Owners of private pools want the floor, walls and waterline cleaned without a cable in the water and without a pump room to plumb into. We need a cordless pool cleaning robot that one adult can carry, lower in and lift out. It finds its own way, scrubs, sucks up leaves and fine dirt, and keeps its suction for a whole run without being emptied halfway. The dirt must come out from above, by hand and without tools, while the robot stands upright.

We make pool components on our own lines with our own tooling, and will build and repair this product ourselves for ten years. Wearing parts must therefore be replaceable without opening any dry compartment. It is a premium product: reliability comes before the last saving, but cost per unit still matters more than the price of tools.

It lives in chlorinated or salted water at 5 to 35 °C, and dries in full sun. It must charge from our existing charger, whose two-pole plug is 8 mm across and 6 mm long.

| Target | Limit |
|---|---|
| Yearly volume | 30,000 |
| Length × width × height | at most 500 × 460 × 320 mm |
| Dry mass | at most 12.5 kg |
| Run per charge | 3.5 h at a mean draw of 55 W |
| Pool | 15 × 8 m, 2 m mean depth; floor and walls twice per charge |
| Water filtered | at least 13 m³/h |
| Particles held back | 20 µm and larger |
| Dirt held | 1 kg, wet |
| Water depth | 5 m, IP68 |
| Pull on the handle, full of water | 220 N |
| Charger | 25.2 V, 3 A, for 21.6 V packs |

## Design

**1. What the pool asks**

- Floor and walls come to 120 + 92 = 212 m². Two passes in 3.5 h need 121 m²/h.
- Water at 5 m presses with 0.049 N/mm². Over a dry box with an opening of 197 × 118 mm that is 1.1 kN.
- The handle's 220 N is twice the robot's weight, so it must reach the chassis without passing through anything that opens.
- In the water the robot must sink, yet weigh almost nothing, or it can't climb.

**2. Tracks instead of four wheels**

Driven wheels at the rear would need a second gear train, or a shaft through the space that the filter needs. A toothed track takes the drive from front to rear and also turns the rear brushes. Its lower run of 331 mm bridges steps and floor drains. The front wheel is 147 mm across over the track and the rear one 88 mm, which leaves room for the battery above the rear brushes.

The tracks are plain EPDM, moulded 0.8% short, with no tensioner. That saves a mechanism, but the belt stretches under a heavy pull.

**3. A motor on each side, off the wheel's axis**

Two motors steer by their difference in speed. Putting the motor on the wheel's axis looks simpler, but the front brush lies 57.7 mm away. A 42 mm motor and a brush of 36 mm radius would leave 0.7 mm for two walls. So a pinion of 17 teeth drives 45 teeth on the wheel's inner face.

- Speed: 75 rpm × 17/45 = 28 rpm, or 0.19 m/s. With a swath of 0.31 m that covers 212 m²/h.
- Pull: 1.3 N m × 45/17 ÷ 0.064 m = 54 N per track.
- Teeth: 102 N on a 14.5 mm face of module 1.5 gives about 16 MPa in acetal, and 31 MPa at peak torque.

An idler drives each front brush from the same gear. The brush's edge runs at 0.28 m/s against 0.19 m/s of travel, so it scrubs instead of rolling. It reaches 7 mm ahead of the track and meets a wall first.

**4. Holding on to a wall**

Floats sit high and stainless ballast sits low, so the robot rights itself. They should leave about 0.4 kg of weight under water, an estimate to be tested. The pump blows out through the top of the tail: 4.2 kg/s × 0.95 m/s gives about 4 N. At a friction of 0.6, carrying 4 N up a wall needs 6.7 N of pressing force. Suction between the two belly skirts must supply the rest.

**5. An axial pump**

At 15 m³/h and 0.03 bar the water takes 12.5 W, and the motor gives 0.15 N m × 251 rad/s = 38 W. So much flow at so little head suits an axial impeller; a centrifugal one would be wide and slow. The impeller is 72 mm across, with 1 mm at the tips, directly on the motor's shaft.

**6. A filter that lifts out and cleans itself**

A door in the belly would make the user turn 11 kg over. Instead the rear hood swings up by 100° and the filter lifts out. A duckbill valve keeps the dirt in.

Flat media would fill the same frame with 0.064 m². Pleats 15 mm deep make about 0.19 m² and cut the speed through the cloth to a third. To last the run, the pump reverses: water goes inward through the pleats, drops their dirt into the tray and leaves by two screens. A walled bay round the filter makes the pump draw through it.

**7. Two dry boxes**

One large box would expose the cells to every leak at a shaft, and open the electronics for each battery change. So the motor box lies ahead of the filter and the battery behind it.

- Twelve 21700 cells, six in series and two in parallel, store 21.6 V × 9.6 Ah = 207 Wh. Six cells would last only 1.9 h at 55 W.
- Each lid squeezes a 3 mm cord by 23%, with screws 34 mm apart along its sides.
- Through 3 mm of plastic a gear motor's face would see about 7 K/W. Aluminium plates reach through the wall into the water instead, at an estimated 1 K/W or less. They also hold the shaft seals.
- A strut under the motor cover lands on the box after 0.2 mm, which limits the pump's tilt at depth.

The panel button stands in a flooded well. Only a small diaphragm feels the depth: 38.5 mm² × 0.049 N/mm² = 1.9 N, against a switch of 3 N.

**8. Handle and latch kept apart**

The handle is screwed to the fixed front cowl. At 220 N its two front screws take about 120 N each, and the front pair from band to chassis about 75 N each. The latch holds only the lid.

**9. Leads and sensing**

Depth sensor and sonar guide the robot; a gyroscope has yet to be added to the main board. Battery, charger, panel and sonar plug in outside the dry boxes. No lead crosses a moving joint, and the panel's lead has a spare loop so that the top can be laid aside.

**Making, at 30,000 a year**

- Injection moulding: outer shells in ASA for sunlight; filter and duct in ABS; motor box in PP-GF30; battery case in flame-retardant PC-ABS; gears and wheels in acetal. It asks for walls of 2 to 3 mm, draft, and rounded roots where main walls meet.
- Rubber moulding: tracks, brushes, valve, flaps and case seals in EPDM.
- Turned and anodised aluminium: heat plates. Sintered stainless steel: the hexagons on the motor shafts. Stamping: ballast and cell strips.
- Bought: motors, cells, shaft seals, O-rings, sockets, media and A4 screws.

**Assembly and service**

1. Build the motor unit, battery, filter, brushes, lid and top apart; leak-test both dry boxes.
2. Put skirts, ballast, floats, sensor pod and brushes on the chassis.
3. Lower in the motor unit, filter bay, shroud, elbow and battery; plug the leads.
4. Screw the top on, plug in the charging lead, drop the filter in, hook on the lid and press in its hinge pins.
5. Fit caps, gears, wheels, tracks and side covers.

For a new track, open the lid, press down the side cover's two clips with a long screwdriver and pull the cover off. With the track off, each wheel comes away by one screw, and the brush drives lie behind the front wheel. The rear brushes take longer: the screw of their middle support lies under the battery, so the top and the battery come off first. Both boxes stay shut.

**Check against the brief**

- Volume: 120 a day is 4 minutes each in an 8-hour shift; the moulds' cycles, above all in rubber, must be worked out.
- Size: met, 455 × 411 × 283 mm over brushes and tracks, against 500 × 460 × 320.
- Mass: met, 11 kg against 12.5.
- Run: 207 / 55 = 3.8 h when new; 7% lost to age or cold brings it to 3.5 h, so 21700 cells of more than 4.8 Ah are needed. Pump and both drives at their ratings would draw 104 W, so the mean draw is to be tested.
- Coverage: 3.5 passes on paper; turns, wall climbing, the waterline and, with the gyroscope, finding its way to be tested.
- Flow: designed for 15 m³/h, 13.8 after the leak below; to be tested.
- Particles: missed as drawn; the media hold 14 µm, but an estimated 8% of the flow leaks past the filter. Before release the bay needs thin rubber lips under its cover and at the shroud, which the suction closes with hardly any load on the latch; what still leaks, air holes included, is to be tested.
- Dirt: tray and chamber hold about 2 litres; whether 1 kg of leaves passes the valve and fits is to be tested. All opens from above by hand; lifting the full filter by the lid's hooks, which bite only 0.7 mm, is to be tested.
- Suction through a whole run: to be tested, since much of the backwash flow bypasses the filter.
- Depth and IP68: the pump's lip seal meets 0.49 bar at 2400 rpm, where 0.2 to 0.35 is usual; a pressure-rated one must replace it, then both boxes are to be tested.
- Handle: 120 N on 9 mm of thread is 1 N/mm² of shear, against over 20 in ASA, so the screws hold; the handle's weld and the cowl are to be tested.
- Charger: 6 × 4.2 = 25.2 V fits; the inlet's 8 mm bore still needs play for the plug. The charging diode may reach an estimated 107 °C, in the same case as the cells. A MOSFET switched as an ideal diode must replace it before release, as it gives off far less heat; its temperature is to be tested.
- Wearing parts: met for tracks, brushes, gears and filter; missed for the three shaft seals, whose change opens the motor box at the shaft. Before release the motor unit must become an exchange part, leak-tested and swapped whole with the box shut; its leads already plug in outside.
- Water and sun: salted water may eat the aluminium plates at their stainless screws, which must be insulated; the cells' heat in full sun is to be worked out.
- Cost: not costed; due before release.

The changes due before release aren't in the model yet: it still has, among others, the charging diode, a filter bay without rubber lips, and a motor box that must be opened to change the shaft seals.

Weak spots still open:

- About half of the reversed flow escapes by the bay's drain flaps, so their windows must shrink. Near 0.023 bar, below the pump's 0.03, the lid springs enough to leak.
- Latch, hood and cowl give an estimated 1.5 mm at 20 N and must be stiffened.
- At the motor's rated 54 N a track would stretch by about 5%, at its peak by twice that, and could jump teeth. Grip in water should limit the pull well below that; if a track jams, the controller must.
- Acetal's life in strongly chlorinated water needs a soak test.

design.py (build123d, millimetres) builds the pieces and their assembly, and ends with product, the parts list, where each made piece names the folder of its shop programs. Its other words: bodies: what moves as one, the first standing still; joins: how the copies of a body hold; joints: a tree, each at 0 in the pose drawn; after: joints that move first; holds_by: the pair that keeps a setting, or hand, or load; stops: copies that meet at the end of a range; couples: gears, screws, belts and cables; rolls: how it runs on the floor; springs: their two ends; cables: drawn only; order: each copy with the way it comes from, and how far; show: about six seconds of the product at work; comes_out: pulls right out; along: threaded on before the wire is fixed; carries: the load of its use; yearly: how many are made in a year; spec: the ratings, loads, sizes and flows of such a product; turn: leaves its place by turning; drives: what moves each axis; tools: tool points with their payload. Part 1 of 4:

FILE: design.py
"""Cordless tracked pool cleaning robot. The nose points to -y, its left track runs at +x."""

import math
from functools import cache

from build123d import *


# ---- Mouldings and screws
WALL = 2.5
TUB_WALL = 3
DRAFT = 1
FINE = 0.6  # draft of ribs, bores and long walls
SHUT_OFF = 3.5  # lean of the edges along which a mould's halves pass each other
CORNER, TUB_CORNER = WALL / 2, TUB_WALL / 2  # radii of inside corners between walls
PLAY = 0.3  # on the diameter of plain bearings, so that grit passes
BIG, MID, SMALL = 4.2, 3.5, 2.9  # A4 screws for plastics
PILOT = {BIG: 3.3, MID: 2.8, SMALL: 2.3}
CLEAR = {BIG: 4.6, MID: 3.9, SMALL: 3.3}
BOSS = {BIG: 9, MID: 7.6, SMALL: 6.6}
SIDES = (1, -1)
ALL = (-math.inf, math.inf)

# ---- Tracks and wheels: places are (y, z)
PITCH = 10.85  # of the teeth inside the track
FRONT_TEETH, REAR_TEETH, TRACK_TEETH = 37, 20, 90
LINING, BACK, COG, LUG, FIN = 1.7, 3.9, 4.5, 3, 5.5  # belt inside and outside its pitch line, teeth inside, cross ribs and their fins
BELT_X, COG_X, LUG_X, FIN_X = (163, 200), (164.5, 196), (163, 201), (168, 205.7)
FRONT_R, REAR_R = (PITCH * n / (2 * math.pi) for n in (FRONT_TEETH, REAR_TEETH))
RUN = 331.07  # straight run that closes the loop on whole teeth
TRACK_STRETCH = 0.008  # the track is moulded this much short, which tensions it with about 8 N
SLOPE = 2 * math.atan((FRONT_R - REAR_R) / RUN)  # of the upper run
FRONT = (-151, FRONT_R + BACK + FIN)
REAR = (FRONT[0] + RUN, REAR_R + BACK + FIN)
WHEEL_X, WHEEL_WIDTH = 161.5, 34
REAR_WEB_X = 169.5
STUB_D, STUB_X = 33, (143.3, 193.2)  # seat of the wheel bush
BUSH_D = 38
JOURNAL_D, SEAT_D, SEAT_LENGTH = 20, 25, 6.5  # brush axles and their bushes
HEX, HEX_LENGTH, HEX_SEAT = 14, 13, 8.6  # round the seat, the socket's floor is sunk for the scar of the axle's gate
BUSH_LUG = (4, 1.5)  # width and height

# ---- Gear train in each cheek
MODULE, SUN_TEETH, PINION_TEETH, BACKLASH = 1.5, 45, 17, 0.2
GEAR_X, GEAR_FACE, PINION_CORNER = 146, 15, 0.8
SUN_REACH = MODULE * (SUN_TEETH + PINION_TEETH) / 2
MOTOR_ANGLE = -16.5
IDLER_POST, IDLER_LENGTH, WASHER = 12, 10, (5.3, 15, 1.2)  # ISO 7093 washer

# ---- Brushes
BRUSH = (-195, 36)
BRUSH_X, REAR_BRUSH_X = (9.5, 123.5), (9.5, 155.5)  # ends of the cores
CORE_D, REAR_CORE_D = 37, 56
KEYS, STRETCH = 8, 0.022
FLOOD_HOLES, REAR_FLOOD_HOLES = (4, 12.2), (9, 18.5)  # in the cores' end walls: diameter and radius
FLOOD_SLOT, FLOOD_ANGLES = 8, (58, 300)  # in the supports' necks
BRUSH_R, REAR_BRUSH_R = 36, 43.8
FINS, REAR_FINS, TWIST = 12, 16, 80
SLEEVE, SLIT, SLIT_DEPTH = 2.2, 1.2, 9
SLITS, REAR_SLITS = 5, 6

# ---- Skin: half rings from nose to tail, one value at each station of the plan
PLAN = [(0, -224), (58, -223), (108, -219), (147, -207), (170, -179), (177, -130), (179, -62), (179, 10), (179, 78), (175, 140), (158, 184), (113, 200), (56, 203), (0, 204)]
HEM_Z = [112, 114, 118, 130, 149, 151, 145, 136, 127, 117, 108, 110, 114, 114]
KNUCKLE_IN = [2, 2, 2, 2.5, 2.5, 1, 1, 1.2, 2, 3, 4, 4, 3.5, 3.5]
KNUCKLE_Z = [162, 163, 165, 167, 168, 170, 174, 176, 178, 179, 178, 177, 176, 176]
WAIST_IN = [8, 8, 7, 7.5, 7.5, 5.5, 5, 5.5, 6, 8.5, 12, 9, 8.5, 8.5]
WAIST_Z = [179, 179, 179, 179, 179, 180, 186, 190, 193, 194, 194, 193, 193, 193]
LEDGE_IN = [16, 16, 22, 35, 33, 29, 28, 24, 23, 22, 22, 18, 17, 17]
CREASE_OUT = 2.2
CREASE_Z = [187, 187, 187, 188, 188, 190, 197, 201, 205, 206, 206, 206, 206, 206]
SHOULDER = [(0, -180, 214), (52, -179, 214), (95, -175, 215), (123, -165, 218), (139, -146, 221), (146, -112, 226), (147, -60, 234), (145, 5, 243), (140, 61, 250), (133, 110, 255), (117, 145, 261), (83, 154, 267), (42, 155, 268), (0, 155, 268)]
RIM = [(0, -146, 240), (40, -145, 240), (75, -143, 240), (98, -137, 241), (113, -124, 243), (119, -100, 247), (120, -60, 253), (116, 1, 259), (110, 52, 265), (102, 90, 270), (88, 112, 273), (63, 119, 276), (32, 121, 278), (0, 122, 279)]
GUTTER = [(0, -139, 237), (39, -138, 237), (73, -136, 237), (95, -131, 237), (108, -120, 237), (114, -99, 238), (115, -60, 243), (112, -1, 250), (106, 47, 256), (96, 80, 261), (80, 97, 263), (58, 103, 265), (30, 103, 272), (0, 103, 273)]
DECK = [(0, -126), (36, -126), (68, -124), (88, -119), (100, -110), (105, -94), (106, -70), (103, -46), (94, -27), (79, -17), (61, -12), (42, -10), (21, -9), (0, -9)]
DECK_Z, SHELF_Z = 236, 239
SHELF = [(0, -126), (36, -126), (66, -124), (83, -120), (92, -111), (96, -95), (97, -60), (96, 0), (93, 45), (86, 76), (73, 95), (54, 104), (28, 107), (0, 108)]
BROW = [(0, -186, 219), (54, -185, 219), (98, -183, 220), (127, -173, 222), (145, -151, 224), (150, -114, 222)]  # the cowl's shoulder, under the handle
COWL_SHARE = 0.87  # of the hood's flank, where the brow runs into the seam
SEAM, SEAM_LEAN, SEAM_GAP = (-64, 190), 27, 0.8
LAND_X, BAND_LAND_X = 175.6, 179  # small flats on the crease and the hem, where the gates are cut off
STRIPE_PITCH, STRIPE_WIDTH, STRIPE_DEPTH, STRIPE_FADE = 8, 3, 0.6, 0.25  # flutes in the lip, and the share of their depth that is left at the nose; the hairline grain above them is left to the mould's texture
SCOOP = [(158, -224.8, 86, 7), (198, -162, 93, 14), (204, -153.5, 94, 15), (212, -144.5, 97, 16), (246, -116, 106, 20)]  # z, y of its back, half width, radius of its corners
SCOOP_FLARE = 0.5
SCOOP_VENT = (16, 11, 4, (0, -130))  # lets the air out from under the cowl
PORT_Z, PORT_FLANGE, PORT_SOCKET, PORT_LENGTH = 167, (16, 2), (8, 6), 12  # the charging inlet in the band's tail
FLAP, FLAP_D, FLAP_PLUG_X = 1.5, 21, 26  # its rubber flap
NOTCH = (166, 86, 0.85)  # in the band, under the panel: z, half width, flare
SILL = [(-101, -208), (-80, -213), (80, -213), (101, -208), (101, -170), (-101, -170)]  # where the panel dips behind the band
LAMPS, LAMP_GAP, LAMP_Z, LAMP_TAPER = (8.3, 8.8, 9.8, 11.8, 13.8, 17.5), 2.3, (154.5, 159), 0.95
FLUTE_Z, FLUTE_IN, FLUTE_TAPER = 146, (1.1, 2.5), 0.88  # shallow flutes that run out under the lamps

# ---- Chassis
FLOOR_Z, TUB_Z, SIDE_X, CHEEK_X = 24, 156, 160, 124
FLOOR_TOP = FLOOR_Z + TUB_WALL
TUB_FOOT = [(0, -178), (50, -178), (92, -176), (126, -168), (150, -150), (164, -115), (168, -60), (168, 10), (168, 70), (166, 125), (150, 165), (108, 180), (54, 183), (0, 184)]
CHIN_IN, CHIN_Z = [7.5, 7.5, 7.5, 9, 12, 11, 9, 9, 9, 9, 12, 12, 11, 11], [76, 76, 76, 78, 84, 90, 92, 92, 92, 92, 90, 88, 88, 88]
TUB_IN = [5.6, 5.6, 5.6, 5.4, 5.2, 4.6, 4.6, 4.8, 5.4, 6.4, 7.4, 7.4, 7, 7]
TUB_KNEE_Z = [111, 113, 117, 128, 144, 146, 142, 134, 126, 117, 109, 110, 113, 113]
FRONT_ARCH = [(-260, 5), (-151, 5), (-153, 80, 34), (-260, 80)]
REAR_ARCH = [(120, 5), (260, 5), (260, 96), (122, 96, 30)]
CHEEK = [(-219.5, 5), (-83, 5), (-85, 137, 45), (-219.5, 137, 63)]
CHEEK_SEAM_Z, WELL_X, BLEND_X = 72, 127.5, 62
SEAM_TAB, SEAM_TAB_LINE = (150.5, 155.5, 3.2), (0.7, 0.2)  # jog in the cheek's seam; only its outline is sunk in
CAP_X, CAP_INNER_X, CAP_SCREWS = 141, 130, [(-135, 35), (-202, 84)]
CAP = [(-219.3, 71.6), (-221, 15, 33), (-159, 12, 12), (-147, 23.6)]
INLET_Y, INLET, THROAT_Z = 20, (150, 25), 45
SKIRT_Y, SKIRT_PLUGS, PLUG_HOLE = (-18, 62), (-110, -55, 0, 55, 110), 4
DRAIN_X, DRAIN, DRAIN_Z, DRAIN_PLUG_Z = (-90, -58, -26, 26, 58, 90), (24, 16), 40, 58
BAND_SCREWS = [(163.5, y) for y in (-44, 34, 99)]
COVER_POSTS, COVER_CLIPS, SOCKET_X = [(-55, 92), (-55, 38), (85, 66), (85, 36)], [(-35, 64), (60, 50)], 178
SIDE_RIBS, SIDE_RIB_Z = (-70, 13, 16), 127  # first y, pitch, count; their lower ends at y = 0, 6 over the track
NEST_X, NEST_Y, NEST_HEIGHT, NEST_PLAY = (80, 108.5), -87, 11, 0.15  # ribs that locate the motor unit and the filter bay
GUIDE_Y = (-44, 84)
GATE_POCKET = (14, 0.8)  # in the floor, under the scar of the motor box's sprue
FLOAT, FLOAT_Y, FLOAT_Z, FLOAT_POSTS, FLOAT_POST = (24, 160), 13, (78, 178), (-5, 45), 17  # with the lid's floats, and the brush cores flooded, they leave about 0.4 kg of weight under water
POD, POD_CHIN = [(-25, 80.2, 1.5), (25, 80.2, 1.5), (17, 101, 3), (-17, 101, 3)], (28, 71)  # window (x, z); width and underside of the block below it
POD_Y, POD_WALL, SONAR_Z = (-218.4, -215, -206), 1.8, 92.5  # window, block, back
BALLAST, BALLAST_AT, BALLAST_SCREWS = (35, 116, 4), (138, 20), (-28, 68)
BALLAST_Z = FLOOR_TOP + 12

# ---- Side covers
COVER_X, COVER_CROWN, COVER_GAP = (197, 202), 204.4, 2
COVER_WAIST = (105, 47)  # where its two raised wedges meet

# ---- Handle: front and rear edge in plan and its height, from the middle to the end
HANDLE = [((0, -198), (0, -166), 13), ((45, -195), (40, -163), 13), ((88, -186), (76, -155), 12.5), ((122, -169), (98, -144), 12), ((140, -142), (112, -127), 10.5), ((147, -110), (118, -107), 9), ((147, -74), (120, -80), 9)]
HANDLE_Z, HANDLE_R, HANDLE_BELLY = 258, 375, (9, 9, 8, 6, 3.8, 3.2, 3.2)
HANDLE_SCREWS, HANDLE_FOOT_Z = [(128, -101), (124, -128)], 227
HANDLE_VENT = (49, -184)
HANDLE_LAND_Y = -197.7  # flat on the front edge, where the gates are cut off

# ---- Lid: top panel, latch, grille, duct, hinge
LID = [(0, -128), (34, -126), (65, -121), (89, -116), (103, -106), (108, -88), (108, -58), (105, 0), (99, 45), (90, 74), (76, 89), (57, 95), (30, 96), (0, 96)]
LID_AT, LID_TILT, LID_R, LID_EDGE = (27, 269), 6.6, 1000, 7
LID_NOTCH = [(-39, 26, 6), (39, 26, 6), (71, 118), (-71, 118)]
LID_SCREWS = [(66, -40), (66, 62)]
CRADLE_SCREW, CRADLE_END_Y = (61, -80), -47  # ties top panel and hood together behind each pivot of the latch; where the webs of the cradles run out
LID_VENT_Y = -58
PADDLE = [(-67, -145), (67, -145), (62, -87, 14), (-62, -87, 14)]
LATCH_AT, LATCH_PIN, LATCH_SWING, CRADLE_X = (-108, 245.5), 5.5, 16, (67, 72)
LATCH_BEAM, LATCH_FOOT = (-4.3, -2.3), 4.4  # rib from cheek to cheek: its faces in y and its foot, from the pivot
HOOK_X, HOOK_BITE, TONGUE_Y = (20, 35), 1.8, -99
HOOK_LEAD = ((3.2, 3.6), (1.4, 2.1), (0, 0.5))  # the lead-in steepens toward the tip: each corner back from the tip and down from the catch
SPRING_Y, SPRING_D, SPRING_WIRE, SPRING_LENGTH, SPRING_FREE = -93, 7, 0.6, 15, 21
GRILLE = [(-27, 54, 3), (27, 54, 3), (49, 151, 3), (-49, 151, 3)]
GRILLE_TOP, GRILLE_Z, GRILLE_FINS, GRILLE_SCREW = [(50, 254.5), (121, 286, 32), (156, 269)], 244, 10, (45, 85)
DUCT_WIDTH, DUCT_Y, DUCT_Z = 108, (-56.5, 160), (197, DECK_Z - WALL)
MOUTH_GAP = 1.4  # between the elbow and the duct
HINGE, HINGE_X, HINGE_PIN, KNUCKLE, LID_SWING = (206, 197), (46, 58, 70), 4, 10, 100
STOP_Y, STOP_Z, STOP_RIB = 202.2, (180.5, 187), 3.2  # the band's ribs, on which the tails of the open hood land
AIR_SLOT_Y, AIR_HOLE = 120, 3  # let the air out as the robot sinks

# ---- Control panel
PANEL_AT, PANEL_TILT = (-187.3, 181.9), 32.5
LENS = [(-80, -29.5, 1.5), (80, -29.5, 1.5), (72, 30, 1.5), (-72, 30, 1.5)]
BUTTON, BUTTON_AT = 24, (0, 1)
BUTTON_WELL, BOOT, PLUNGER = (-4.4, -6.2), (10, 18, 0.8), (4, -6.7)  # floor of the well; diaphragm, flange, thickness; diameter, foot
BOOT_KEYS, BUTTON_STEM, BUTTON_TRAVEL = (14.6, 1.4, 1.9), (2.8, 3.4, -2.7), 0.9  # circle, neck and foot of the diaphragm's four keys; neck, head and shoulder of its stem
PANEL_POSTS = [(s * 7.5, BUTTON_AT[1]) for s in SIDES]  # prop lens, board and housing apart beside the switch
PANEL_DEPTH, PANEL_CABLE_HOLE, PANEL_BOARD, PANEL_BOARD_Z = 19, 7, (128, 44), -10.6
PANEL_BOARD_SCREWS, PANEL_GLAND = [(-58, 0), (58, 0), (-10, 16), (10, -10)], (-36, 5)
PANEL_PLUG = (PANEL_GLAND[0], 16)
PANEL_SCREWS, PANEL_EAR_Z = [(100, -177)], 176
GUIDE_SCREW = (104, -206)

# ---- Motor unit and pump
PUMP_Y = -103
BOX_X, BOX_Y, BOX_Z = 98.7, (-189, -135, -71), (FLOOR_TOP, 90, 114)  # inside at the rim; floor, step, rim
COVER_TOP = BOX_Z[2] + TUB_WALL
COVER_STRUT, COVER_STRUT_AT, COVER_STRUT_GAP = (16, 6, 2.4), (11, BOX_Y[1] - 4), 0.2  # width, depth and wall of its T; middle of its front face; gap under it, so that the seal shuts first
BOX_FEET = [(60, -127.5), (60, -78.5)]
FLANGE, FLANGE_THICK, SEAL_CORD, SEAL_OUT, SCREW_OUT, SCREW_PITCH = 15, 4, 3, 3.6, 10.5, 34
GEARMOTOR_D, GEARMOTOR_X, GEARMOTOR_PCD, MOTOR_PILOT = 42, (33, 97), 35, 20
SHAFT, SHAFT_FLAT, SHAFT_END_X = 8, 7, 121
ADAPTER, ADAPTER_LENGTH = 12, 11  # the shaft's hexagon: across its flats, and long
LIP_SEAL = (8, 22, 7)  # ISO 6194 lip seal
PUMP_MOTOR, PUMP_PCD = (57, 56), 38
DRIVE_SPIGOT, PUMP_SPIGOT = 28, 30  # of the aluminium plates that take the motors' heat through the walls
DRIVE_RING, PUMP_RING, FITTING_RING = (40, 2), (45, 2), (13, 1.5)  # ISO 3601 O-rings: inside diameter and cord
SQUEEZED, PLATE_TOP, PLATE_BOSS = 0.77, 4.5, 28  # share of its cord that a seal keeps; top of the plates' flange, boss of their lip seal
IMPELLER_D, IMPELLER_Z, BLADES, BLADE_WRAP, BLADE_RISE = 72, (146, 170), 4, 70, 8  # 15 m3/h at 2400 rpm
PLENUM_X, PLENUM_Y, BAR_PITCH = 72.5, -152, 12  # the shroud's skirt; bars that keep fingers from the impeller
SHROUD_Z, SHROUD_LEGS, LEG_Z, ELBOW_SCREW = (140, DUCT_Z[0]), [(54, -122), (60, -80)], 133, (55, -101)
BOX_GLAND, BOX_SOCKETS, DEPTH_GAUGE = (84, -92), [(84, -122), (-84, -122)], (-84, -92)  # battery lead; sonar and panel
GLAND_HOLE, FITTING_FLANGE = 12.4, (19.5, 2.2)  # for M12 x 1.5 glands and sockets
MAIN_BOARD, MAIN_BOARD_AT, MAIN_BOARD_SCREWS = (176, 46), (0, -163, 98), [(x, y) for x in (-83, 83) for y in (-18, 18)]
MAIN_PLUGS, MAIN_PLUG_Y = {"battery": 68, "left": 46, "sonar": 28, "depth": -6, "pump": -24, "right": -48, "panel": -69}, 12  # along its rear edge
BOARD, BOARD_HOLE, BOARD_PILOT = 1.6, 3.2, 8.6

# ---- Battery, 6S2P of 21700 cells
CELL, CELL_PITCH, CELL_COLUMNS, PACK_X = (21.2, 70.2), 22.8, 6, -24
CELL_CAP, CELL_RING = (10, 0.4), 11.5  # raised plus pole; hole of the insulating ring round it
BATTERY, BATTERY_Y, BATTERY_Z = (196, 54), 142, (109, 113, 194)  # inside at the rim; base, rim, top
BATTERY_FEET = [(120, 130), (120, 156)]
HOLDER_HEIGHT, HOLDER_FLOOR, STRIP, STRIP_HOLE = 14, 2.4, 0.2, 3
BMS, BMS_AT, BMS_SCREWS = (46, 48), (71.5, 0, 6), [(x, y) for x in (-19, 19) for y in (-20, 20)]
BMS_PLUGS = {"cells": (-15.5, -9), "taps": (-18, 7), "robot": (0, 17), "charger": (16, 8), "thermistor": (-8, -20)}
SOCKETS, VENT, BASE_RIB = [(84, 13), (84, -13)], (65, 0), 5.5  # to the motor unit and to the charging inlet, keyed apart; relief vent

# ---- Filter, and the bay that keeps the pump's suction round it
BAY_X, BAY_Y, BAY_Z = 120, (-56.5, 98.8), (FLOOR_TOP, 194.2)  # outside at the rim
BAY_SCREWS, BAY_WINDOW_Z, BAY_WINDOWS = [(112.5, -38), (112.5, 78)], (120, 188), 11
COLLAR, COLLAR_PLAY = (5, 2), 0.2  # round the windows: its reach into the shroud and its wall
BAY_COVER_Z, TOWER = BAY_Z[1] + 0.1, 14
LID_FLOAT, LID_FLOAT_X = (80, 128), 95
FILTER, FILTER_Z = (212, 136), (FLOOR_TOP + 3.4, 66, 163, 184)  # underside, tray rim, top plate, top
FILTER_RIM_Z, FILTER_MOUTH, FILTER_LID, GASKET = 159.4, (179, 103, 8), (190, 114, 6), 2  # the lid squeezes the foam gasket by 30%
FILTER_WALL, FILTER_POST, PLEAT, PLEAT_PITCH, MEDIA = 2.2, 20, 15, 9, 0.7
CHIMNEY_Z, VALVE_Z, VALVE_WALL, VALVE_SLOT, FILTER_SEAL = 78, 120, 1.5, 0.5, 5
VALVE_FLANGE, VALVE_BEAD, VALVE_SQUEEZE = (3.5, 1.5), 0.7, 0.25  # under the frame's deck, over it, and in its opening
NECK, NECK_Z = 3, (46, 64)  # the chimney steps in by this much, between these heights
SCREEN, SCREEN_WINDOWS = (140, 16, 0.2), (3, 44, 46.5)  # backwash outlet in that step; count, width and pitch of its windows
SCREEN_FRAME, SCREEN_RIM = (143, 18, 1.8), 2.5
WINDOW_Z = (NECK_Z[0] + 1.2, NECK_Z[1] - 1.2)
CATCH_DROP, CATCH_WIDTH, CATCH_BITE = 18, 17.8, 0.8  # hooks that hold the tray and the lid
CHAMBER = (40, 96)  # for the mineral cartridge


# ---- Drafted features that all mouldings are built from
def lean(height, draft=DRAFT):
    return abs(height) * math.tan(math.radians(draft))


def polar(r, angle, at=(0, 0)):
    return at[0] + r * math.cos(math.radians(angle)), at[1] + r * math.sin(math.radians(angle))


def bearing(a, b):
    """Direction from a to b, in degrees."""
    return math.degrees(math.atan2(b[1] - a[1], b[0] - a[0]))


def paired(places):
    return [(s * x, y) for x, y in places for s in SIDES]


def both(*shapes):
    return [*shapes, *(s.mirror(Plane.YZ) for s in shapes)]


def oblong(width, length, r=0, at=(0, 0)):
    return [(at[0] + i * width / 2, at[1] + j * length / 2, r) for i, j in ((-1, -1), (1, -1), (1, 1), (-1, 1))]


def span(x0, x1, y0, y1, r=0):
    return oblong(abs(x1 - x0), abs(y1 - y0), r, ((x0 + x1) / 2, (y0 + y1) / 2))


def hexagon(flats):
    return [polar(flats / math.sqrt(3), 60 * k) for k in range(6)]


def outline(corners, z=0, inset=0):
    """A closed outline through corners (x, y, radius), listed anticlockwise, moved inward by inset."""
    points, turns = [Vector(*c[:2], z) for c in corners], []
    for k, corner in enumerate(corners):
        a, b = (points[k] - points[k - 1]).normalized(), (points[(k + 1) % len(points)] - points[k]).normalized()
        way, inward = math.copysign(1, a.cross(b).Z), Vector(0, 0, 1).cross(a + b) / (1 + a.dot(b))
        tip = points[k] + inward * inset
        if len(corner) > 2 and corner[2]:
            r = max(corner[2] - way * inset, 0.2)
            reach, centre = r * abs(a.cross(b).Z) / (1 + a.dot(b)), tip + inward * (way * r)
            turns.append((tip - a * reach, centre + (tip - centre).normalized() * r, tip + b * reach))
        else:
            turns.append((tip,))
    edges = []
    for before, turn in zip(turns[-1:] + turns, turns):
        edges += [Edge.make_line(before[-1], turn[0]), *([Edge.make_three_point_arc(*turn)] if len(turn) > 1 else [])]
    return Wire(edges)


def prism(corners, z0, z1, draft=DRAFT, inset=0):
    """An outline at z0, drawn to z1, narrowing by its draft."""
    if not draft:
        return Solid.extrude(Face(outline(corners, z0, inset)), (0, 0, z1 - z0))
    return Solid.make_loft([outline(corners, z0, inset), outline(corners, z1, inset + lean(z1 - z0, draft))], ruled=True)


def across(corners, x0, x1, draft=0, inset=0):
    """A side outline (y, z), drawn along x."""
    return Plane.YZ * prism(corners, x0, x1, draft, inset)


def lengthwise(corners, y0, y1, draft=0, inset=0):
    """A front outline (x, z), drawn along y."""
    return Plane.XZ * prism(corners, -y0, -y1, draft, inset)


def web(corners, x0, x1, root, tip):
    """A rib with a side outline (y, z), between x0 and x1 at its root and thinning toward its tip."""
    return across(corners, x0 - 1, x1 + 1) & prism(span(x0, x1, -300, 300), root, tip, 0.55)


def block(x0, x1, y0, y1, z0, z1):
    return prism(span(x0, x1, y0, y1), z0, z1, 0)


def turned(*profile):
    """A profile (diameter, z), revolved about z."""
    return Solid.revolve(Face(Wire.make_polygon([(d / 2, 0, z) for d, z in profile])), 360, Axis.Z)


def peg(d, z0, z1, at=(0, 0), draft=FINE):
    """A round boss or core pin, d across at z0, narrowing toward z1."""
    return Pos(*at) * turned((0, z0), (d, z0), (d - 2 * lean(z1 - z0, draft), z1), (0, z1))


def bore(d, z0, z1, at=(0, 0)):
    return peg(d, z0, z1, at, 0)


def boss(screw, root, tip, at):
    return peg(BOSS[screw] + lean(tip - root, FINE), root, tip, at)


def sharp_edges(shape, inside, x=ALL, y=ALL, z=ALL):
    """The sharp inside or outside edges of a shape that lie within these ranges."""
    faces, found = {}, []
    for face in shape.faces():
        for edge in face.edges():
            faces.setdefault(edge, []).append(face)
    for edge, pair in faces.items():
        if len(pair) == 2 and all(low - 0.02 < v < high + 0.02 for t in (0, 0.5, 1) for v, (low, high) in zip(edge @ t, (x, y, z))):
            a, b = (face.normal_at(edge @ 0.5) for face in pair)
            if a.get_angle(b) > 40 and shape.solid().is_inside(edge @ 0.5 + (a - b).normalized() * 0.05) == inside:
                found.append(edge)
    return found


def eased(room, r, **ranges):
    """A room with its edges rounded, so that it leaves round inside corners."""
    return room.solid().fillet(r, sharp_edges(room, False, **ranges))


def rooted(hub, z, r):
    """A hub that stands on a wall at z, with a fillet round its root and a foot that is sunk in the wall."""
    box = hub.bounding_box()
    way = math.copysign(1, box.center().Z - z)
    whole = hub + bore(box.size.X + 2 * r + 0.4, z, z - way, tuple(box.center())[:2])
    return whole.solid().fillet(r, sharp_edges(whole, True, z=(z, z)))


def bush_seat(mouth, end, at):
    """The seat of a flanged bush, with a lead-in and notches for its lugs, and the hole behind it that the axle passes."""
    floor = mouth - SEAT_LENGTH
    seat = turned((0, mouth), (SEAT_D + 1, mouth), (SEAT_D, mouth - 0.5), (SEAT_D - 2 * lean(SEAT_LENGTH - 0.5, FINE), floor), (SEAT_D - 1.6, floor), (SEAT_D - 1.6 - 2 * lean(floor - end), end), (0, end))
    return Pos(*at) * (seat + prism(oblong(SEAT_D + 7, BUSH_LUG[0] + PLAY), mouth, mouth - BUSH_LUG[1] - 0.1, 0))


def pilot(screw, mouth, floor, at=(0, 0)):
    """The hole that a screw forms its thread in, with a lead-in."""
    d, way = PILOT[screw] + 0.1, math.copysign(1, floor - mouth)
    return Pos(*at) * turned((0, mouth - way * 0.1), (d + 1.1, mouth - way * 0.1), (d, mouth + way * 0.6), (d - 2 * lean(floor - mouth, 0.52), floor), (0, floor))


def teardrop(a, ra, b, rb, z=0):
    """The outline of a belt round two circles."""
    way, spread = bearing(a, b), math.degrees(math.acos((ra - rb) / math.dist(a, b)))
    p = [(*polar(r, way + turn, c), z) for c, r, turn in ((a, ra, spread), (a, ra, 180), (a, ra, -spread), (b, rb, -spread), (b, rb, 0), (b, rb, spread))]
    return Wire([Edge.make_three_point_arc(*p[:3]), Edge.make_line(p[2], p[3]), Edge.make_three_point_arc(*p[3:]), Edge.make_line(p[5], p[0])])


def toothed(count, flank, z):
    """The outline of a wheel with a tooth on +x. flank: (radius, half angle) from root to tip, two for a straight one, four for a curved one."""
    edges = []
    for k in range(count):
        at = lambda r, half: (*polar(r, 360 * k / count + half), z)
        up, down = [at(r, -h) for r, h in flank], [at(r, h) for r, h in flank[::-1]]
        rise = [Edge.make_line(*up[:2]), *([Edge.make_three_point_arc(*up[1:])] if len(up) > 2 else [])]
        fall = [*([Edge.make_three_point_arc(*down[:-1])] if len(up) > 2 else []), Edge.make_line(*down[-2:])]
        edges += [*rise, Edge.make_line(up[-1], down[0]), *fall, Edge.make_line(down[-1], at(flank[0][0], 360 / count - flank[0][1]))]
    return Wire(edges)


def gear(teeth, z0, z1):
    """Involute teeth of 20 degrees, drafted from z0 to z1."""
    pitch = MODULE * teeth / 2
    base, root = pitch * math.cos(math.radians(20)), pitch - 1.25 * MODULE
    involute = lambda r: math.tan(math.acos(base / r)) - math.acos(base / r)

    def flank(thin):
        half = lambda r: math.degrees((math.pi * MODULE / 4 - BACKLASH / 4 - thin) / pitch + involute(pitch) - involute(r))
        low = max(base, root + 0.3 * MODULE)
        return [(root - thin, half(low) + math.degrees(0.1 / root)), *((r, half(r)) for r in (low, pitch, pitch + MODULE - thin))]

    return Solid.make_loft([toothed(teeth, flank(0), z0), toothed(teeth, flank(lean(z1 - z0, 0.55)), z1)], ruled=True)


def sprocket(teeth, z0, z1):
    """The toothed rim that carries the track, drafted from z0 to z1."""
    tip = PITCH * teeth / (2 * math.pi) - LINING
    flank = lambda thin: [(r - thin, math.degrees((half - thin) / r)) for r, half in ((tip - COG - 0.5, 1.75), (tip, 1.5))]
    return Solid.make_loft([toothed(teeth, flank(0), z0), toothed(teeth, flank(lean(z1 - z0, FINE)), z1)], ruled=True)


def flatted(d, flat, z0, z1):
    """A bore with a flat toward +y, narrowing toward z1."""
    return peg(d, z0, z1) - prism(span(-d, d, flat - d / 2, d), z0, z1, -FINE)


def cord(corners, z, inset):
    """An endless round seal."""
    path = outline(corners, z, inset)
    return Solid.sweep(Face(Wire.make_circle(SEAL_CORD / 2, Plane(path @ 0, z_dir=path % 0))), path)


# ---- Sculpted skin: solids ruled between rings
STATIONS = [sum(math.dist(a, b) for a, b in zip(PLAN[:k], PLAN[1:])) for k in range(len(PLAN))]


def each(value):
    return value if isinstance(value, list) else [value] * len(PLAN)


def plus(values, more):
    return [a + b for a, b in zip(each(values), each(more))]


def rail(points):
    """The left half of a ring."""
    points = [Vector(p) for p in points]
    speed = lambda a, b: abs(points[a].X - points[b].X) / abs(STATIONS[a] - STATIONS[b])
    return Edge.make_spline(points, [(speed(0, 1), 0, 0), (-speed(-1, -2), 0, 0)], parameters=STATIONS, scale=False)


def ring(inset, z, plan=PLAN):
    """The stations of a plan, moved inward and lifted."""
    plan = [tuple(p)[:2] for p in plan]
    flat = rail(plan).geom_adaptor()
    ways = [Vector(*flat.DN(s, 1).Coord()).normalized() for s in STATIONS]
    return [Vector(p[0] - w.Y * d, p[1] + w.X * d, h) for p, w, d, h in zip(plan, ways, each(inset), each(z))]


def hull(*rings):
    """The solid ruled through rings; the first and the last are flat."""
    halves = [rail(points) for points in rings]
    return Solid.make_loft([Wire([half, half.mirror(Plane.YZ)]) for half in halves], ruled=True)


def facing(rings, s):
    """Points of the rings at s along them, the way along each, and the way out of the skin for one millimetre of wall."""
    curves = [r.geom_adaptor() for r in rings]
    points, ways = [Vector(c.Value(s)) for c in curves], [Vector(*c.DN(s, 1).Coord()).normalized() for c in curves]
    out = []
    for k, way in enumerate(ways):
        normals = [way.cross(points[j + 1] - points[j]).normalized() for j in (k - 1, k) if 0 <= j < len(points) - 1]
        out.append((normals[0] + normals[-1]) / (1 + normals[0].dot(normals[-1])))
    return points, ways, out


def lined(rings, wall):
    """The rings of the inner face of a skin."""
    rails = [rail(r) for r in rings]
    columns = [[p - n * wall for p, _, n in zip(*facing(rails, s))] for s in STATIONS]
    return [list(row) for row in zip(*columns)]


def on_axle(side, at, x=0, turn=0):
    """Places a round piece on an axle of that side, its z pointing outward."""
    return Plane((side * x, *at), (0, side, 0), (side, 0, 0)).location * Rot(0, 0, turn if side > 0 else 180 - turn)


def downward(places, z):
    return [Pos(x, y, z) for x, y in places]


def upward(places, z):
    return [Pos(x, y, z) * Rot(180, 0, 0) for x, y in places]


# ---- Running gear
MOTOR = polar(SUN_REACH, MOTOR_ANGLE, FRONT)
BRUSH_REACH = math.dist(FRONT, BRUSH)
IDLER = polar(SUN_REACH, bearing(FRONT, BRUSH) + math.degrees(math.acos((BRUSH_REACH**2 + SUN_REACH**2 - (MODULE * PINION_TEETH) ** 2) / (2 * BRUSH_REACH * SUN_REACH))), FRONT)


def meshed(turn, teeth, at, other):
    """How far a pinion at other is turned, to mesh with a gear at at."""
    way = bearing(at, other)
    return way + 180 + (180 - (turn - way) * teeth) / PINION_TEETH


FRONT_TURN = -90 + 180 / FRONT_TEETH
REAR_TURN = -90 + 180 / REAR_TEETH - math.degrees(RUN / REAR_R)
MOTOR_TURN, IDLER_TURN = (meshed(FRONT_TURN, SUN_TEETH, FRONT, p) for p in (MOTOR, IDLER))
BRUSH_TURN = meshed(IDLER_TURN, PINION_TEETH, IDLER, BRUSH)


def on_track(s):
    """The place s along the track's pitch line, from under the front axle rearward; its y points out of the loop."""
    rear_wrap = REAR_R * (math.pi - SLOPE)
    if s < RUN:
        at, out = (FRONT[0] + s, FRONT[1] - FRONT_R), -90
    elif s < RUN + rear_wrap:
        at = polar(REAR_R, out := math.degrees((s - RUN) / REAR_R) - 90, REAR)
    elif s < 2 * RUN + rear_wrap:
        out = 90 - math.degrees(SLOPE)
        at = polar(s - RUN - rear_wrap, out + 90, polar(REAR_R, out, REAR))
    else:
        at = polar(FRONT_R, out := 90 + math.degrees((s - 2 * RUN - rear_wrap) / FRONT_R - SLOPE), FRONT)
    return Pos(*at) * Rot(0, 0, out - 90)


def loop(offset, z):
    return teardrop(FRONT, FRONT_R + offset, REAR, REAR_R + offset, z)


@cache
def make_left_track():
    """Drawn as it is moulded, shorter than the way round its wheels."""
    with BuildPart() as track:
        extrude(Face(loop(BACK, BELT_X[0]), [loop(-LINING, BELT_X[0])]), BELT_X[1] - BELT_X[0], dir=(0, 0, 1))
        tooth = prism([(-1.7, -LINING - COG), (1.7, -LINING - COG), (3, -LINING + 0.5), (-3, -LINING + 0.5)], *COG_X, 0)
        rib = prism([(-4.4, BACK - 0.8), (4.4, BACK - 0.8), (2.6, BACK + LUG), (-2.6, BACK + LUG)], *LUG_X, 0)
        fin = across(span(BACK - 0.9, BACK + FIN, *FIN_X, 1.5), -0.8, 0.8)
        add([on_track(k * PITCH) * tooth for k in range(TRACK_TEETH)])
        add([on_track(k * PITCH) * (rib + fin) for k in range(0, TRACK_TEETH, 2)])
        scale(by=1 - TRACK_STRETCH, about=((FRONT[0] - FRONT_R + REAR[0] + REAR_R) / 2, 0, sum(BELT_X) / 2))
    return track.part


def make_right_track():
    with BuildPart() as track:
        add(make_left_track())
        mirror(about=Plane.XY, mode=Mode.REPLACE)
    return track.part


def make_front_wheel():
    """Track sprocket, with the gear that drives it on its inner face."""
    hub = (STUB_X[0] + 2.7 - WHEEL_X, STUB_X[1] - 0.2 - WHEEL_X)
    rim, flange = 2 * (FRONT_R - LINING - COG - 2.8), 2 * (FRONT_R - LINING + 0.2)
    with BuildPart() as wheel:
        with BuildSketch():
            Circle(FRONT_R + CORNER)
            with PolarLocations(46, 6, 30):
                Circle(6, mode=Mode.SUBTRACT)
        extrude(amount=WALL)
        add([sprocket(FRONT_TEETH, WALL, WHEEL_WIDTH) - peg(rim, WHEEL_WIDTH, WALL), peg(44, WALL, hub[1])])
        with PolarLocations(0, 6):
            add(prism(span(20, rim / 2 + 0.5, -1, 1), WALL, 18, FINE))
        fillet(sharp_edges(wheel.part, True, z=(WALL, WALL)), CORNER)
        add(turned((0, 0), (flange - 0.04, 0), (flange, WALL / 2), (flange - 2 * lean(WHEEL_WIDTH - WALL / 2, FINE), WHEEL_WIDTH), (0, WHEEL_WIDTH)), mode=Mode.INTERSECT)  # the flange beside the track's teeth
        add([gear(SUN_TEETH, 0, -GEAR_FACE) - eased(peg(58.4, -GEAR_FACE, 0), CORNER, z=(0, 0)), rooted(peg(44, 0, hub[0]), 0, CORNER)])
        add(peg(BUSH_D + PLAY, *hub), mode=Mode.SUBTRACT)
    return wheel.part


def hollow_axle(length):
    """Journal and hexagon, from z = 0 inward, and the room in them for their screw. The hexagon carries the torque; the screw only keeps it in."""
    end = -length - HEX_LENGTH
    axle = [peg(JOURNAL_D, 0, -length), prism(hexagon(HEX), -length, end, FINE)]
    room = turned((0, 20), (15.2, 20), (14.4, WALL - length), (9.4, WALL - length), (9.1, end + WALL), (CLEAR[BIG], end + WALL), (CLEAR[BIG], end), (0, end))
    return axle, eased(room, CORNER, z=(WALL - length, WALL - length))


def make_rear_wheel():
    inner, outer = COG_X[0] - REAR_WEB_X, WHEEL_X + WHEEL_WIDTH - REAR_WEB_X
    rim = 2 * (REAR_R - LINING - COG - 2.8)
    axle, room = hollow_axle(REAR_WEB_X - REAR_BRUSH_X[1])
    with BuildPart() as wheel:
        add([sprocket(REAR_TEETH, 0, outer), sprocket(REAR_TEETH, 0, inner)])
        add([peg(rim, outer, WALL), peg(rim, inner, 0)], mode=Mode.SUBTRACT)
        add([*axle, peg(JOURNAL_D, WALL, 12)])
        with PolarLocations(0, 5):
            add(prism(span(9, rim / 2 + 0.5, -0.9, 0.9), WALL, 10, FINE))
        fillet(sharp_edges(wheel.part, True, z=(0, WALL)), CORNER)
        add(room, mode=Mode.SUBTRACT)
    return wheel.part


def make_wheel_bush():
    length = STUB_X[1] - STUB_X[0]
    with BuildPart() as bush:
        Cylinder(22.5, 2.4, align=(Align.CENTER, Align.CENTER, Align.MIN))
        add(peg(BUSH_D, 2.4, length))
        add(peg(STUB_D + PLAY, 0, length), mode=Mode.SUBTRACT)
        add(block(-1.4, 1.4, 15, 23, 0, 1.4), mode=Mode.SUBTRACT)  # takes the stub's key
    return bush.part


def make_wheel_disc():
    """Retains the front wheel; its cup reaches down the stub to the screw boss."""
    top = STUB_X[1] - STUB_X[0] + 0.3
    with BuildPart() as disc:
        with BuildSketch(Plane.XZ):
            Polygon((CLEAR[BIG] / 2, 0), (12.4, 0), (12.9, 0.5), (13.45, top), (23, top), (23, top + WALL), (11.2, top + WALL), (10.6, WALL), (CLEAR[BIG] / 2, WALL), align=None)
        revolve(axis=Axis.Z)
    return disc.part


def make_axle_bush():
    """Two lugs keep it from turning, and the gear or wheel in front of its flange keeps it in its seat."""
    inside, outside, end = (JOURNAL_D + PLAY) / 2, (SEAT_D - PLAY) / 2, 0.2 - SEAT_LENGTH
    with BuildPart() as bush:
        with BuildSketch(Plane.XZ):
            Polygon((inside - 0.09, end), (outside - 0.5, end), (outside - 0.06, end + 0.8), (outside, 0), (15, 0), (15, 2), (inside + 0.5, 2), (inside, 1.5), align=None)
        revolve(axis=Axis.Z)
        with PolarLocations(0, 2):
            add(block(outside - 1, 14.6, -BUSH_LUG[0] / 2, BUSH_LUG[0] / 2, 0, -BUSH_LUG[1]))
    return bush.part


def make_brush_pinion():
    axle, room = hollow_axle(GEAR_X - BRUSH_X[1])
    with BuildPart() as pinion:
        add([gear(PINION_TEETH, 0, GEAR_FACE), *axle])
        fillet(sharp_edges(pinion.part, True, z=(0, 0)), PINION_CORNER)
        add(room, mode=Mode.SUBTRACT)
    return pinion.part


def make_idler():
    with BuildPart() as idler:
        add(gear(PINION_TEETH, 0, GEAR_FACE - 0.6))
        add([peg(IDLER_POST + PLAY, 0, GEAR_FACE), peg(WASHER[1] + 1.6, GEAR_FACE, IDLER_LENGTH - 0.3)], mode=Mode.SUBTRACT)
    return idler.part


def make_drive_pinion():
    """Its journal runs in a bush of the chassis and its socket floats on the shaft adapter; the front wheel's web keeps it in."""
    end, floor = SHAFT_END_X - ADAPTER_LENGTH + 0.5 - GEAR_X, SHAFT_END_X + 0.7 - GEAR_X
    with BuildPart() as pinion:
        add([gear(PINION_TEETH, 0, GEAR_FACE), peg(JOURNAL_D, 0, end)])
        fillet(sharp_edges(pinion.part, True, z=(0, 0)), PINION_CORNER)
        add(eased(peg(15.2, GEAR_FACE, floor + WALL), CORNER, z=(end, 0)), mode=Mode.SUBTRACT)
        add([prism(hexagon(ADAPTER + 0.45), end, floor, FINE), prism(hexagon(ADAPTER + 1.6), end, end + 1, 45)], mode=Mode.SUBTRACT)
    return pinion.part


def adapter_bore(z0, z1):
    return bore(SHAFT + 0.15, z0, z1) - block(-SHAFT, SHAFT, SHAFT_FLAT - SHAFT / 2 + 0.08, SHAFT, z0, z1)


def make_shaft_adapter():
    """Steel takes the gearmotor's torque off the flat of its shaft, and spreads it over a hexagon."""
    with BuildPart() as adapter:
        with BuildSketch():
            RegularPolygon(ADAPTER / 2, 6, major_radius=False)
        extrude(amount=ADAPTER_LENGTH)
        add(adapter_bore(0, ADAPTER_LENGTH), mode=Mode.SUBTRACT)
    return adapter.part


def core_body(d, length, stretch=0):
    """The tapered barrel of a brush core with its keys, or the bore of a sleeve that is stretched on it."""
    keys = [Rot(0, 0, 360 * k / KEYS) * prism(span(d / 2 - 6, d / 2 + 0.8 - stretch * d / 2, -2.2, 2.2), 0, length, FINE) for k in range(KEYS)]
    foot, step = d * (1 - stretch), length / 3
    return turned((0, 0), *((foot - 2 * lean(k * step, FINE + 0.02 * k), k * step) for k in range(4)), (0, length)).fuse(*keys)  # steeper toward the tip, where the sleeve starts


def flood_places(holes):
    return [polar(holes[1], 30 + 60 * k) for k in range(6)]


def brush_core(d, ends, holes):
    """Open toward the centre support; at the outer end a hexagon socket, a screw boss, and holes by which it floods and drains."""
    length = ends[1] - ends[0]
    socket = length - HEX_LENGTH
    with BuildPart() as core:
        add([core_body(d, length), bore(d + 2 * SLEEVE, 0, 1.5)])
        add(peg(d - 2 * WALL, 0, length - WALL), mode=Mode.SUBTRACT)
        add([prism(hexagon(HEX + 2 * WALL), length - WALL, socket - WALL, FINE), boss(BIG, socket - WALL, socket - 17, (0, 0))])
        add([prism(hexagon(HEX + 0.15), length, socket - GATE_POCKET[1], FINE) - bore(HEX_SEAT, socket, socket - WALL), pilot(BIG, socket, socket - 17)], mode=Mode.SUBTRACT)
        add([bore(holes[0], length - WALL, length, at) for at in flood_places(holes)], mode=Mode.SUBTRACT)
    return core.part


def make_front_core():
    return brush_core(CORE_D, BRUSH_X, FLOOD_HOLES)


def make_rear_core():
    return brush_core(REAR_CORE_D, REAR_BRUSH_X, REAR_FLOOD_HOLES)


def sleeve(d, ends, radius, fins, slits, twist):
    """A rubber tube, stretched on its core, with slit fins; the slits of neighbours are staggered."""
    z0, z1 = 1.5, ends[1] - ends[0] - 1.5
    root = d / 2 + 0.6
    flank = [(root, 1.6), (radius - 11.5, 1.25), (radius - 6, 1), (radius, 0.8)] if twist else [(root, 1.3), (radius, 0.6)]
    section = [*((r, -half) for r, half in flank), *flank[::-1]]
    wound = lambda t: twist * (t - 0.09 * math.sin(2 * math.pi * t))  # steepest in the middle
    if twist:
        fin = Solid.make_loft([Rot(0, 0, wound(k / 8)) * outline(section, z0 + (z1 - z0) * k / 8) for k in range(9)])
    else:
        fin = prism(section, z0, z1, 0)

    def cut(t):
        """A slit, square to the fin, at that share of its length."""
        helix = math.atan2((radius - SLIT_DEPTH / 2) * math.radians(wound(t + 0.01) - wound(t - 0.01)), 0.02 * (z1 - z0))
        return Pos(0, 0, z0 + (z1 - z0) * t) * Rot(0, 0, wound(t)) * Rot(-math.degrees(helix), 0, 0) * block(radius - SLIT_DEPTH, radius + 2, -4, 4, -SLIT / 2, SLIT / 2)

    slit = [fin.cut(*(cut((k + shift) / slits) for k in range(count))) for shift, count in ((1, slits - 1), (0.5, slits))]
    with BuildPart() as brush:
        tube = peg(d + 2 * SLEEVE + 0.4, z0, z1, draft=0.4) - core_body(d, ends[1] - ends[0], STRETCH)
        add(tube.fuse(Compound([Rot(0, 0, 360 * k / fins) * slit[k % 2] for k in range(fins)])))
    return brush.part


@cache
def make_left_sleeve():
    return sleeve(CORE_D, BRUSH_X, BRUSH_R, FINS, SLITS, TWIST)


def make_right_sleeve():
    with BuildPart() as brush:
        add(make_left_sleeve())
        mirror(about=Plane.YZ, mode=Mode.REPLACE)
    return brush.part


def make_rear_sleeve():
    return sleeve(REAR_CORE_D, REAR_BRUSH_X, REAR_BRUSH_R, REAR_FINS, REAR_SLITS, 0)


def support(d, height, plate, *more):
    """Hangs from the chassis on one screw and carries the inner ends of two brushes; slots in its necks let the air out of their cores."""
    journal, shoulder = d - 2 * WALL - PLAY, BRUSH_X[0] - 0.4
    half = [(journal - 3.8, 0), (d + 3, 0), (d + 3, 1.5), (d - 2.4, 1.5), (d - 2.6, shoulder), (journal, shoulder), (journal - 0.2, shoulder + 9), (journal - 1.2, shoulder + 10), (journal - 3.3, shoulder + 10)]
    with BuildPart() as hanger:
        add([turned(*half), turned(*half).mirror(Plane.XY)])
        fillet(sharp_edges(hanger.part, True, z=(-1.5, 1.5)), CORNER)
        add([prism(plate, -1.5, 1.5, 0) - bore(journal, -1.5, 1.5), *more])
        add([Rot(0, 0, angle) * prism(span(journal / 2 - 5, d, -FLOOD_SLOT / 2, FLOOD_SLOT / 2), s * 1.5, s * (shoulder + 11), -FINE) for angle in FLOOD_ANGLES for s in SIDES], mode=Mode.SUBTRACT)
        add(Plane.XZ * peg(BOSS[BIG] - 0.4, 3 - d / 2, -height))
        add(Plane.XZ * pilot(BIG, -height, 2.6 - d / 2), mode=Mode.SUBTRACT)
    return hanger.part


def make_front_support():
    height, chin = FRONT_ARCH[2][1] - BRUSH[1], POD_CHIN[1] - BRUSH[1] - 0.6
    fork = across([(8, -1.5), (chin - 11, -1.5), (chin, -6.5), (chin, -4.2), (chin - 9, 0), (chin, 4.2), (chin, 6.5), (chin - 11, 1.5), (8, 1.5)], -6, -17, 0) & prism([(-17, 8), (-6, 8), (-6, chin), (-14, chin)], -7, 7, 0)  # spreads under the sensor pod
    return support(CORE_D, height, [(-12, 10), (10, -14), (41.4, -6), (41.2, height - 0.4, 33.6), (-6, height - 0.4), (-6, 24)], fork)


def make_rear_support():
    height = REAR_ARCH[2][1] - REAR[1]
    return support(REAR_CORE_D, height, [(-8, -20), (20, 10), (7, height - 0.4), (-46, height - 0.4, 14), (-46, 20)])

@cache
def make_left_cap():
    """Closes the cheek from below and carries the brush bush and the idler; z is the robot's x."""
    middle, face = CAP_X + WALL / 2, CAP_X + WALL
    plate = [(-218, 70.5), (-219.5, 16.4, 31.6), (-159.5, 13.4, 10), (-154.2, 19), (-154.2, 27.8), (-127, 27.8, 3), (-127, 42, 5), (-150, 45), (-177, 58), (-195, 90, 5), (-208, 90, 4), (-214, 70.5)]
    room = [(CAP[0][0] + 0.3, 80), *CAP[1:3], (-136, 34.2), (-136, 80)]
    with BuildPart() as cap:
        for end in (CAP_INNER_X, SIDE_X):
            add(prism([*CAP, (-153.6, 23.6), (-153.6, CAP[0][1])], middle, end, FINE).cut(prism(room, middle, end, -FINE, 2.9), block(-160, -130, 23.6, 80, CHEEK_X, SIDE_X), block(-210, -150, 50, 80, CHEEK_X, SIDE_X)))
        add([prism(plate, CAP_X, face, 0), peg(SEAT_D + 5, CAP_X, CHEEK_X, BRUSH), peg(16, face, GEAR_X - 0.3, IDLER), peg(IDLER_POST, GEAR_X - 0.3, GEAR_X + IDLER_LENGTH, IDLER)])
        add([bush_seat(face, CHEEK_X, BRUSH), peg(10, CAP_X, face, IDLER), pilot(BIG, GEAR_X + IDLER_LENGTH, face, IDLER)], mode=Mode.SUBTRACT)
        add([bore(CLEAR[BIG], CAP_X, face, at) for at in CAP_SCREWS], mode=Mode.SUBTRACT)
    return cap.part


def make_right_cap():
    with BuildPart() as cap:
        add(make_left_cap())
        mirror(about=Plane.XY, mode=Mode.REPLACE)
    return cap.part


def cover_body(wall):
    """The side cover with its two raised wedges, or the room in it; z is the robot's x."""
    edge, face, crown = -LINING - COVER_GAP - wall, COVER_X[1] - wall, COVER_CROWN - wall
    rim = Solid.make_loft([loop(edge, COVER_X[0] - wall), loop(edge - 0.15, face - 0.8), loop(edge - 1, face)], ruled=True)
    wedges = [
        Solid.make_loft([teardrop(axle, r + edge - 1.6, COVER_WAIST, foot, face - 0.2), teardrop(axle, r + edge - 5, COVER_WAIST, 2, top)], ruled=True)
        for axle, r, foot, top in ((FRONT, FRONT_R, 27, crown), (REAR, REAR_R, 24, crown - 0.3))
    ]
    return rim.fuse(*wedges)


def clip_tip():
    """x of the face that the side cover's clips hook behind."""
    return SIDE_X - 3.3


@cache
def make_left_cover():
    """It keeps the track on. With the lid open, a long screwdriver presses its two barbs down to free it."""
    roof, catch = COVER_CROWN - 1.8, clip_tip()
    with BuildPart() as cover:
        add(cover_body(0))
        add(cover_body(2.2), mode=Mode.SUBTRACT)
        under = cover_body(1.1) + block(-300, 300, 0, 200, 100, COVER_X[0])
        add([(peg(9, roof, SOCKET_X - 8, at) + peg(11.5, roof, SOCKET_X, at) - peg(6.6, SOCKET_X - 8, roof, at, 0.5)) & under for at in COVER_POSTS])
        for y, z in COVER_CLIPS:
            arm = [(z - 1.7, roof), (z - 1.2, catch - 5), (z + 0.2, catch - 5), (z + 2.15, catch - 1), (z + 2.15, catch), (z + 1.2, catch), (z + 1.7, COVER_X[0] - 1), (z + 2.1, COVER_X[0] - 1), (z + 2.2, roof)]
            add(across(arm, y - 7, y + 7) & prism(oblong(14, 30, 0, (y, z)), roof, catch - 6, FINE, 0.01) & under)
            add(across([(z - 10, roof), (z - 1, SOCKET_X - 8), (z, SOCKET_X - 8), (z, roof)], y - 2, y + 2) & prism(oblong(2, 30, 0, (y, z)), roof, SOCKET_X - 9, FINE) & under)  # stiffens the arm
    return cover.part


def make_right_cover():
    with BuildPart() as cover:
        add(make_left_cover())
        mirror(about=Plane.XY, mode=Mode.REPLACE)
    return cover.part


# ---- Chassis
def between(half, z=FLOOR_Z, draft=FINE):
    """The room between two side walls: half wide at z, narrowing upward by a positive draft."""
    return prism(oblong(2 * (half + math.copysign(lean(z, draft), draft)), 700), 0, 200, draft)


def tub_hull(wall):
    rings = [ring(0, 0, TUB_FOOT), ring(CHIN_IN, CHIN_Z), ring(plus(TUB_IN, 0.3), TUB_KNEE_Z), ring(plus(TUB_IN, -0.7), TUB_Z + 10)]
    if wall:
        rings = lined(rings, wall)
        rings = [ring(0, 1, rings[0]), *rings[1:3], ring(0, TUB_Z + 11, rings[3])]
    return hull(*rings)


def tub_room(wall):
    """The inside of the chassis, for a wall of that thickness."""
    share = wall / TUB_WALL
    hump = across(CHEEK, CHEEK_X - 5, SIDE_X + 5, inset=TUB_WALL - wall) - between(WELL_X - 3.5 * share, draft=-FINE * share)
    arches = [across(arch, -200, 200, inset=-wall) for arch in (FRONT_ARCH, REAR_ARCH)]
    return (tub_hull(wall) & between(SIDE_X - 3.5 * share, draft=-FINE * share)).cut(*arches, *both(hump), block(-300, 300, -300, 300, -5, FLOOR_Z + wall))


def blend(wall):
    """The left cheek's run-out into the chin."""
    return Plane.YZ * Solid.make_loft([outline(CHEEK, BLEND_X, 5 + wall), outline(CHEEK, CHEEK_X + 1.5, 0.03 + wall)], ruled=True)


def drain_y(z):
    """y of the rear wall's outer face."""
    (y0, z0), (y1, z1, _) = REAR_ARCH[0], REAR_ARCH[3]
    return y0 + (y1 - y0) * (z - z0) / (z1 - z0)


def drain_holes(y, windows=DRAIN_X):
    """Windows, and holes for the flaps' plugs, in a rear wall whose outer face lies near y."""
    return [lengthwise(oblong(*DRAIN, 3, (x, DRAIN_Z)), y + 1, y - 6) for x in windows] + [Plane.XZ * bore(PLUG_HOLE, -y - 1, 6 - y, (x, DRAIN_PLUG_Z)) for x in DRAIN_X]


def nest_ribs():
    """Ribs on the left of the floor, with lead-ins: before, between and behind the motor unit and the filter bay, and beside the motor unit."""
    foot, top, out = FLOOR_TOP - 1, FLOOR_TOP + NEST_HEIGHT, TUB_WALL - lean(BOX_Z[2] - BOX_Z[0], 0.55) + NEST_PLAY
    side = lambda a, b: [(a, foot), (b, foot), (b - 0.1, top - 5), (b - 2.5, top), (a + 2.5, top), (a + 0.1, top - 5)]
    front, rear = bay_y(FLOOR_TOP)
    gaps = [(NEST_X[0], FRONT_ARCH[1][0] - 4, BOX_Y[1] - out), (NEST_X[0], BOX_Y[2] + out, front - NEST_PLAY), (NEST_X[1], rear + NEST_PLAY, REAR_ARCH[0][0] + 4)]
    ribs = [web(side(a, b), x - 1.1, x + 1.1, foot, top).cut(*(across(arch, 0, 200, inset=-1) for arch in (FRONT_ARCH, REAR_ARCH))) for x, a, b in gaps]
    return [*ribs, lengthwise(side(BOX_X + out, WELL_X - 0.5), NEST_Y - 2, NEST_Y + 2) & prism(oblong(300, 2.2, 0, (0, NEST_Y)), foot, top, 0.55)]


def seam_tab():
    """The outline of the tab in the left cheek's seam."""
    (x0, x1, height), (width, depth) = SEAM_TAB, SEAM_TAB_LINE
    line = lengthwise(span(x0, x1, CHEEK_SEAM_Z - 2, CHEEK_SEAM_Z + height), -225, -217) - lengthwise(span(x0, x1, CHEEK_SEAM_Z - 3, CHEEK_SEAM_Z + height), -225, -217, inset=width)
    return line - across(CHEEK, CHEEK_X - 2, SIDE_X + 2, FINE, depth)
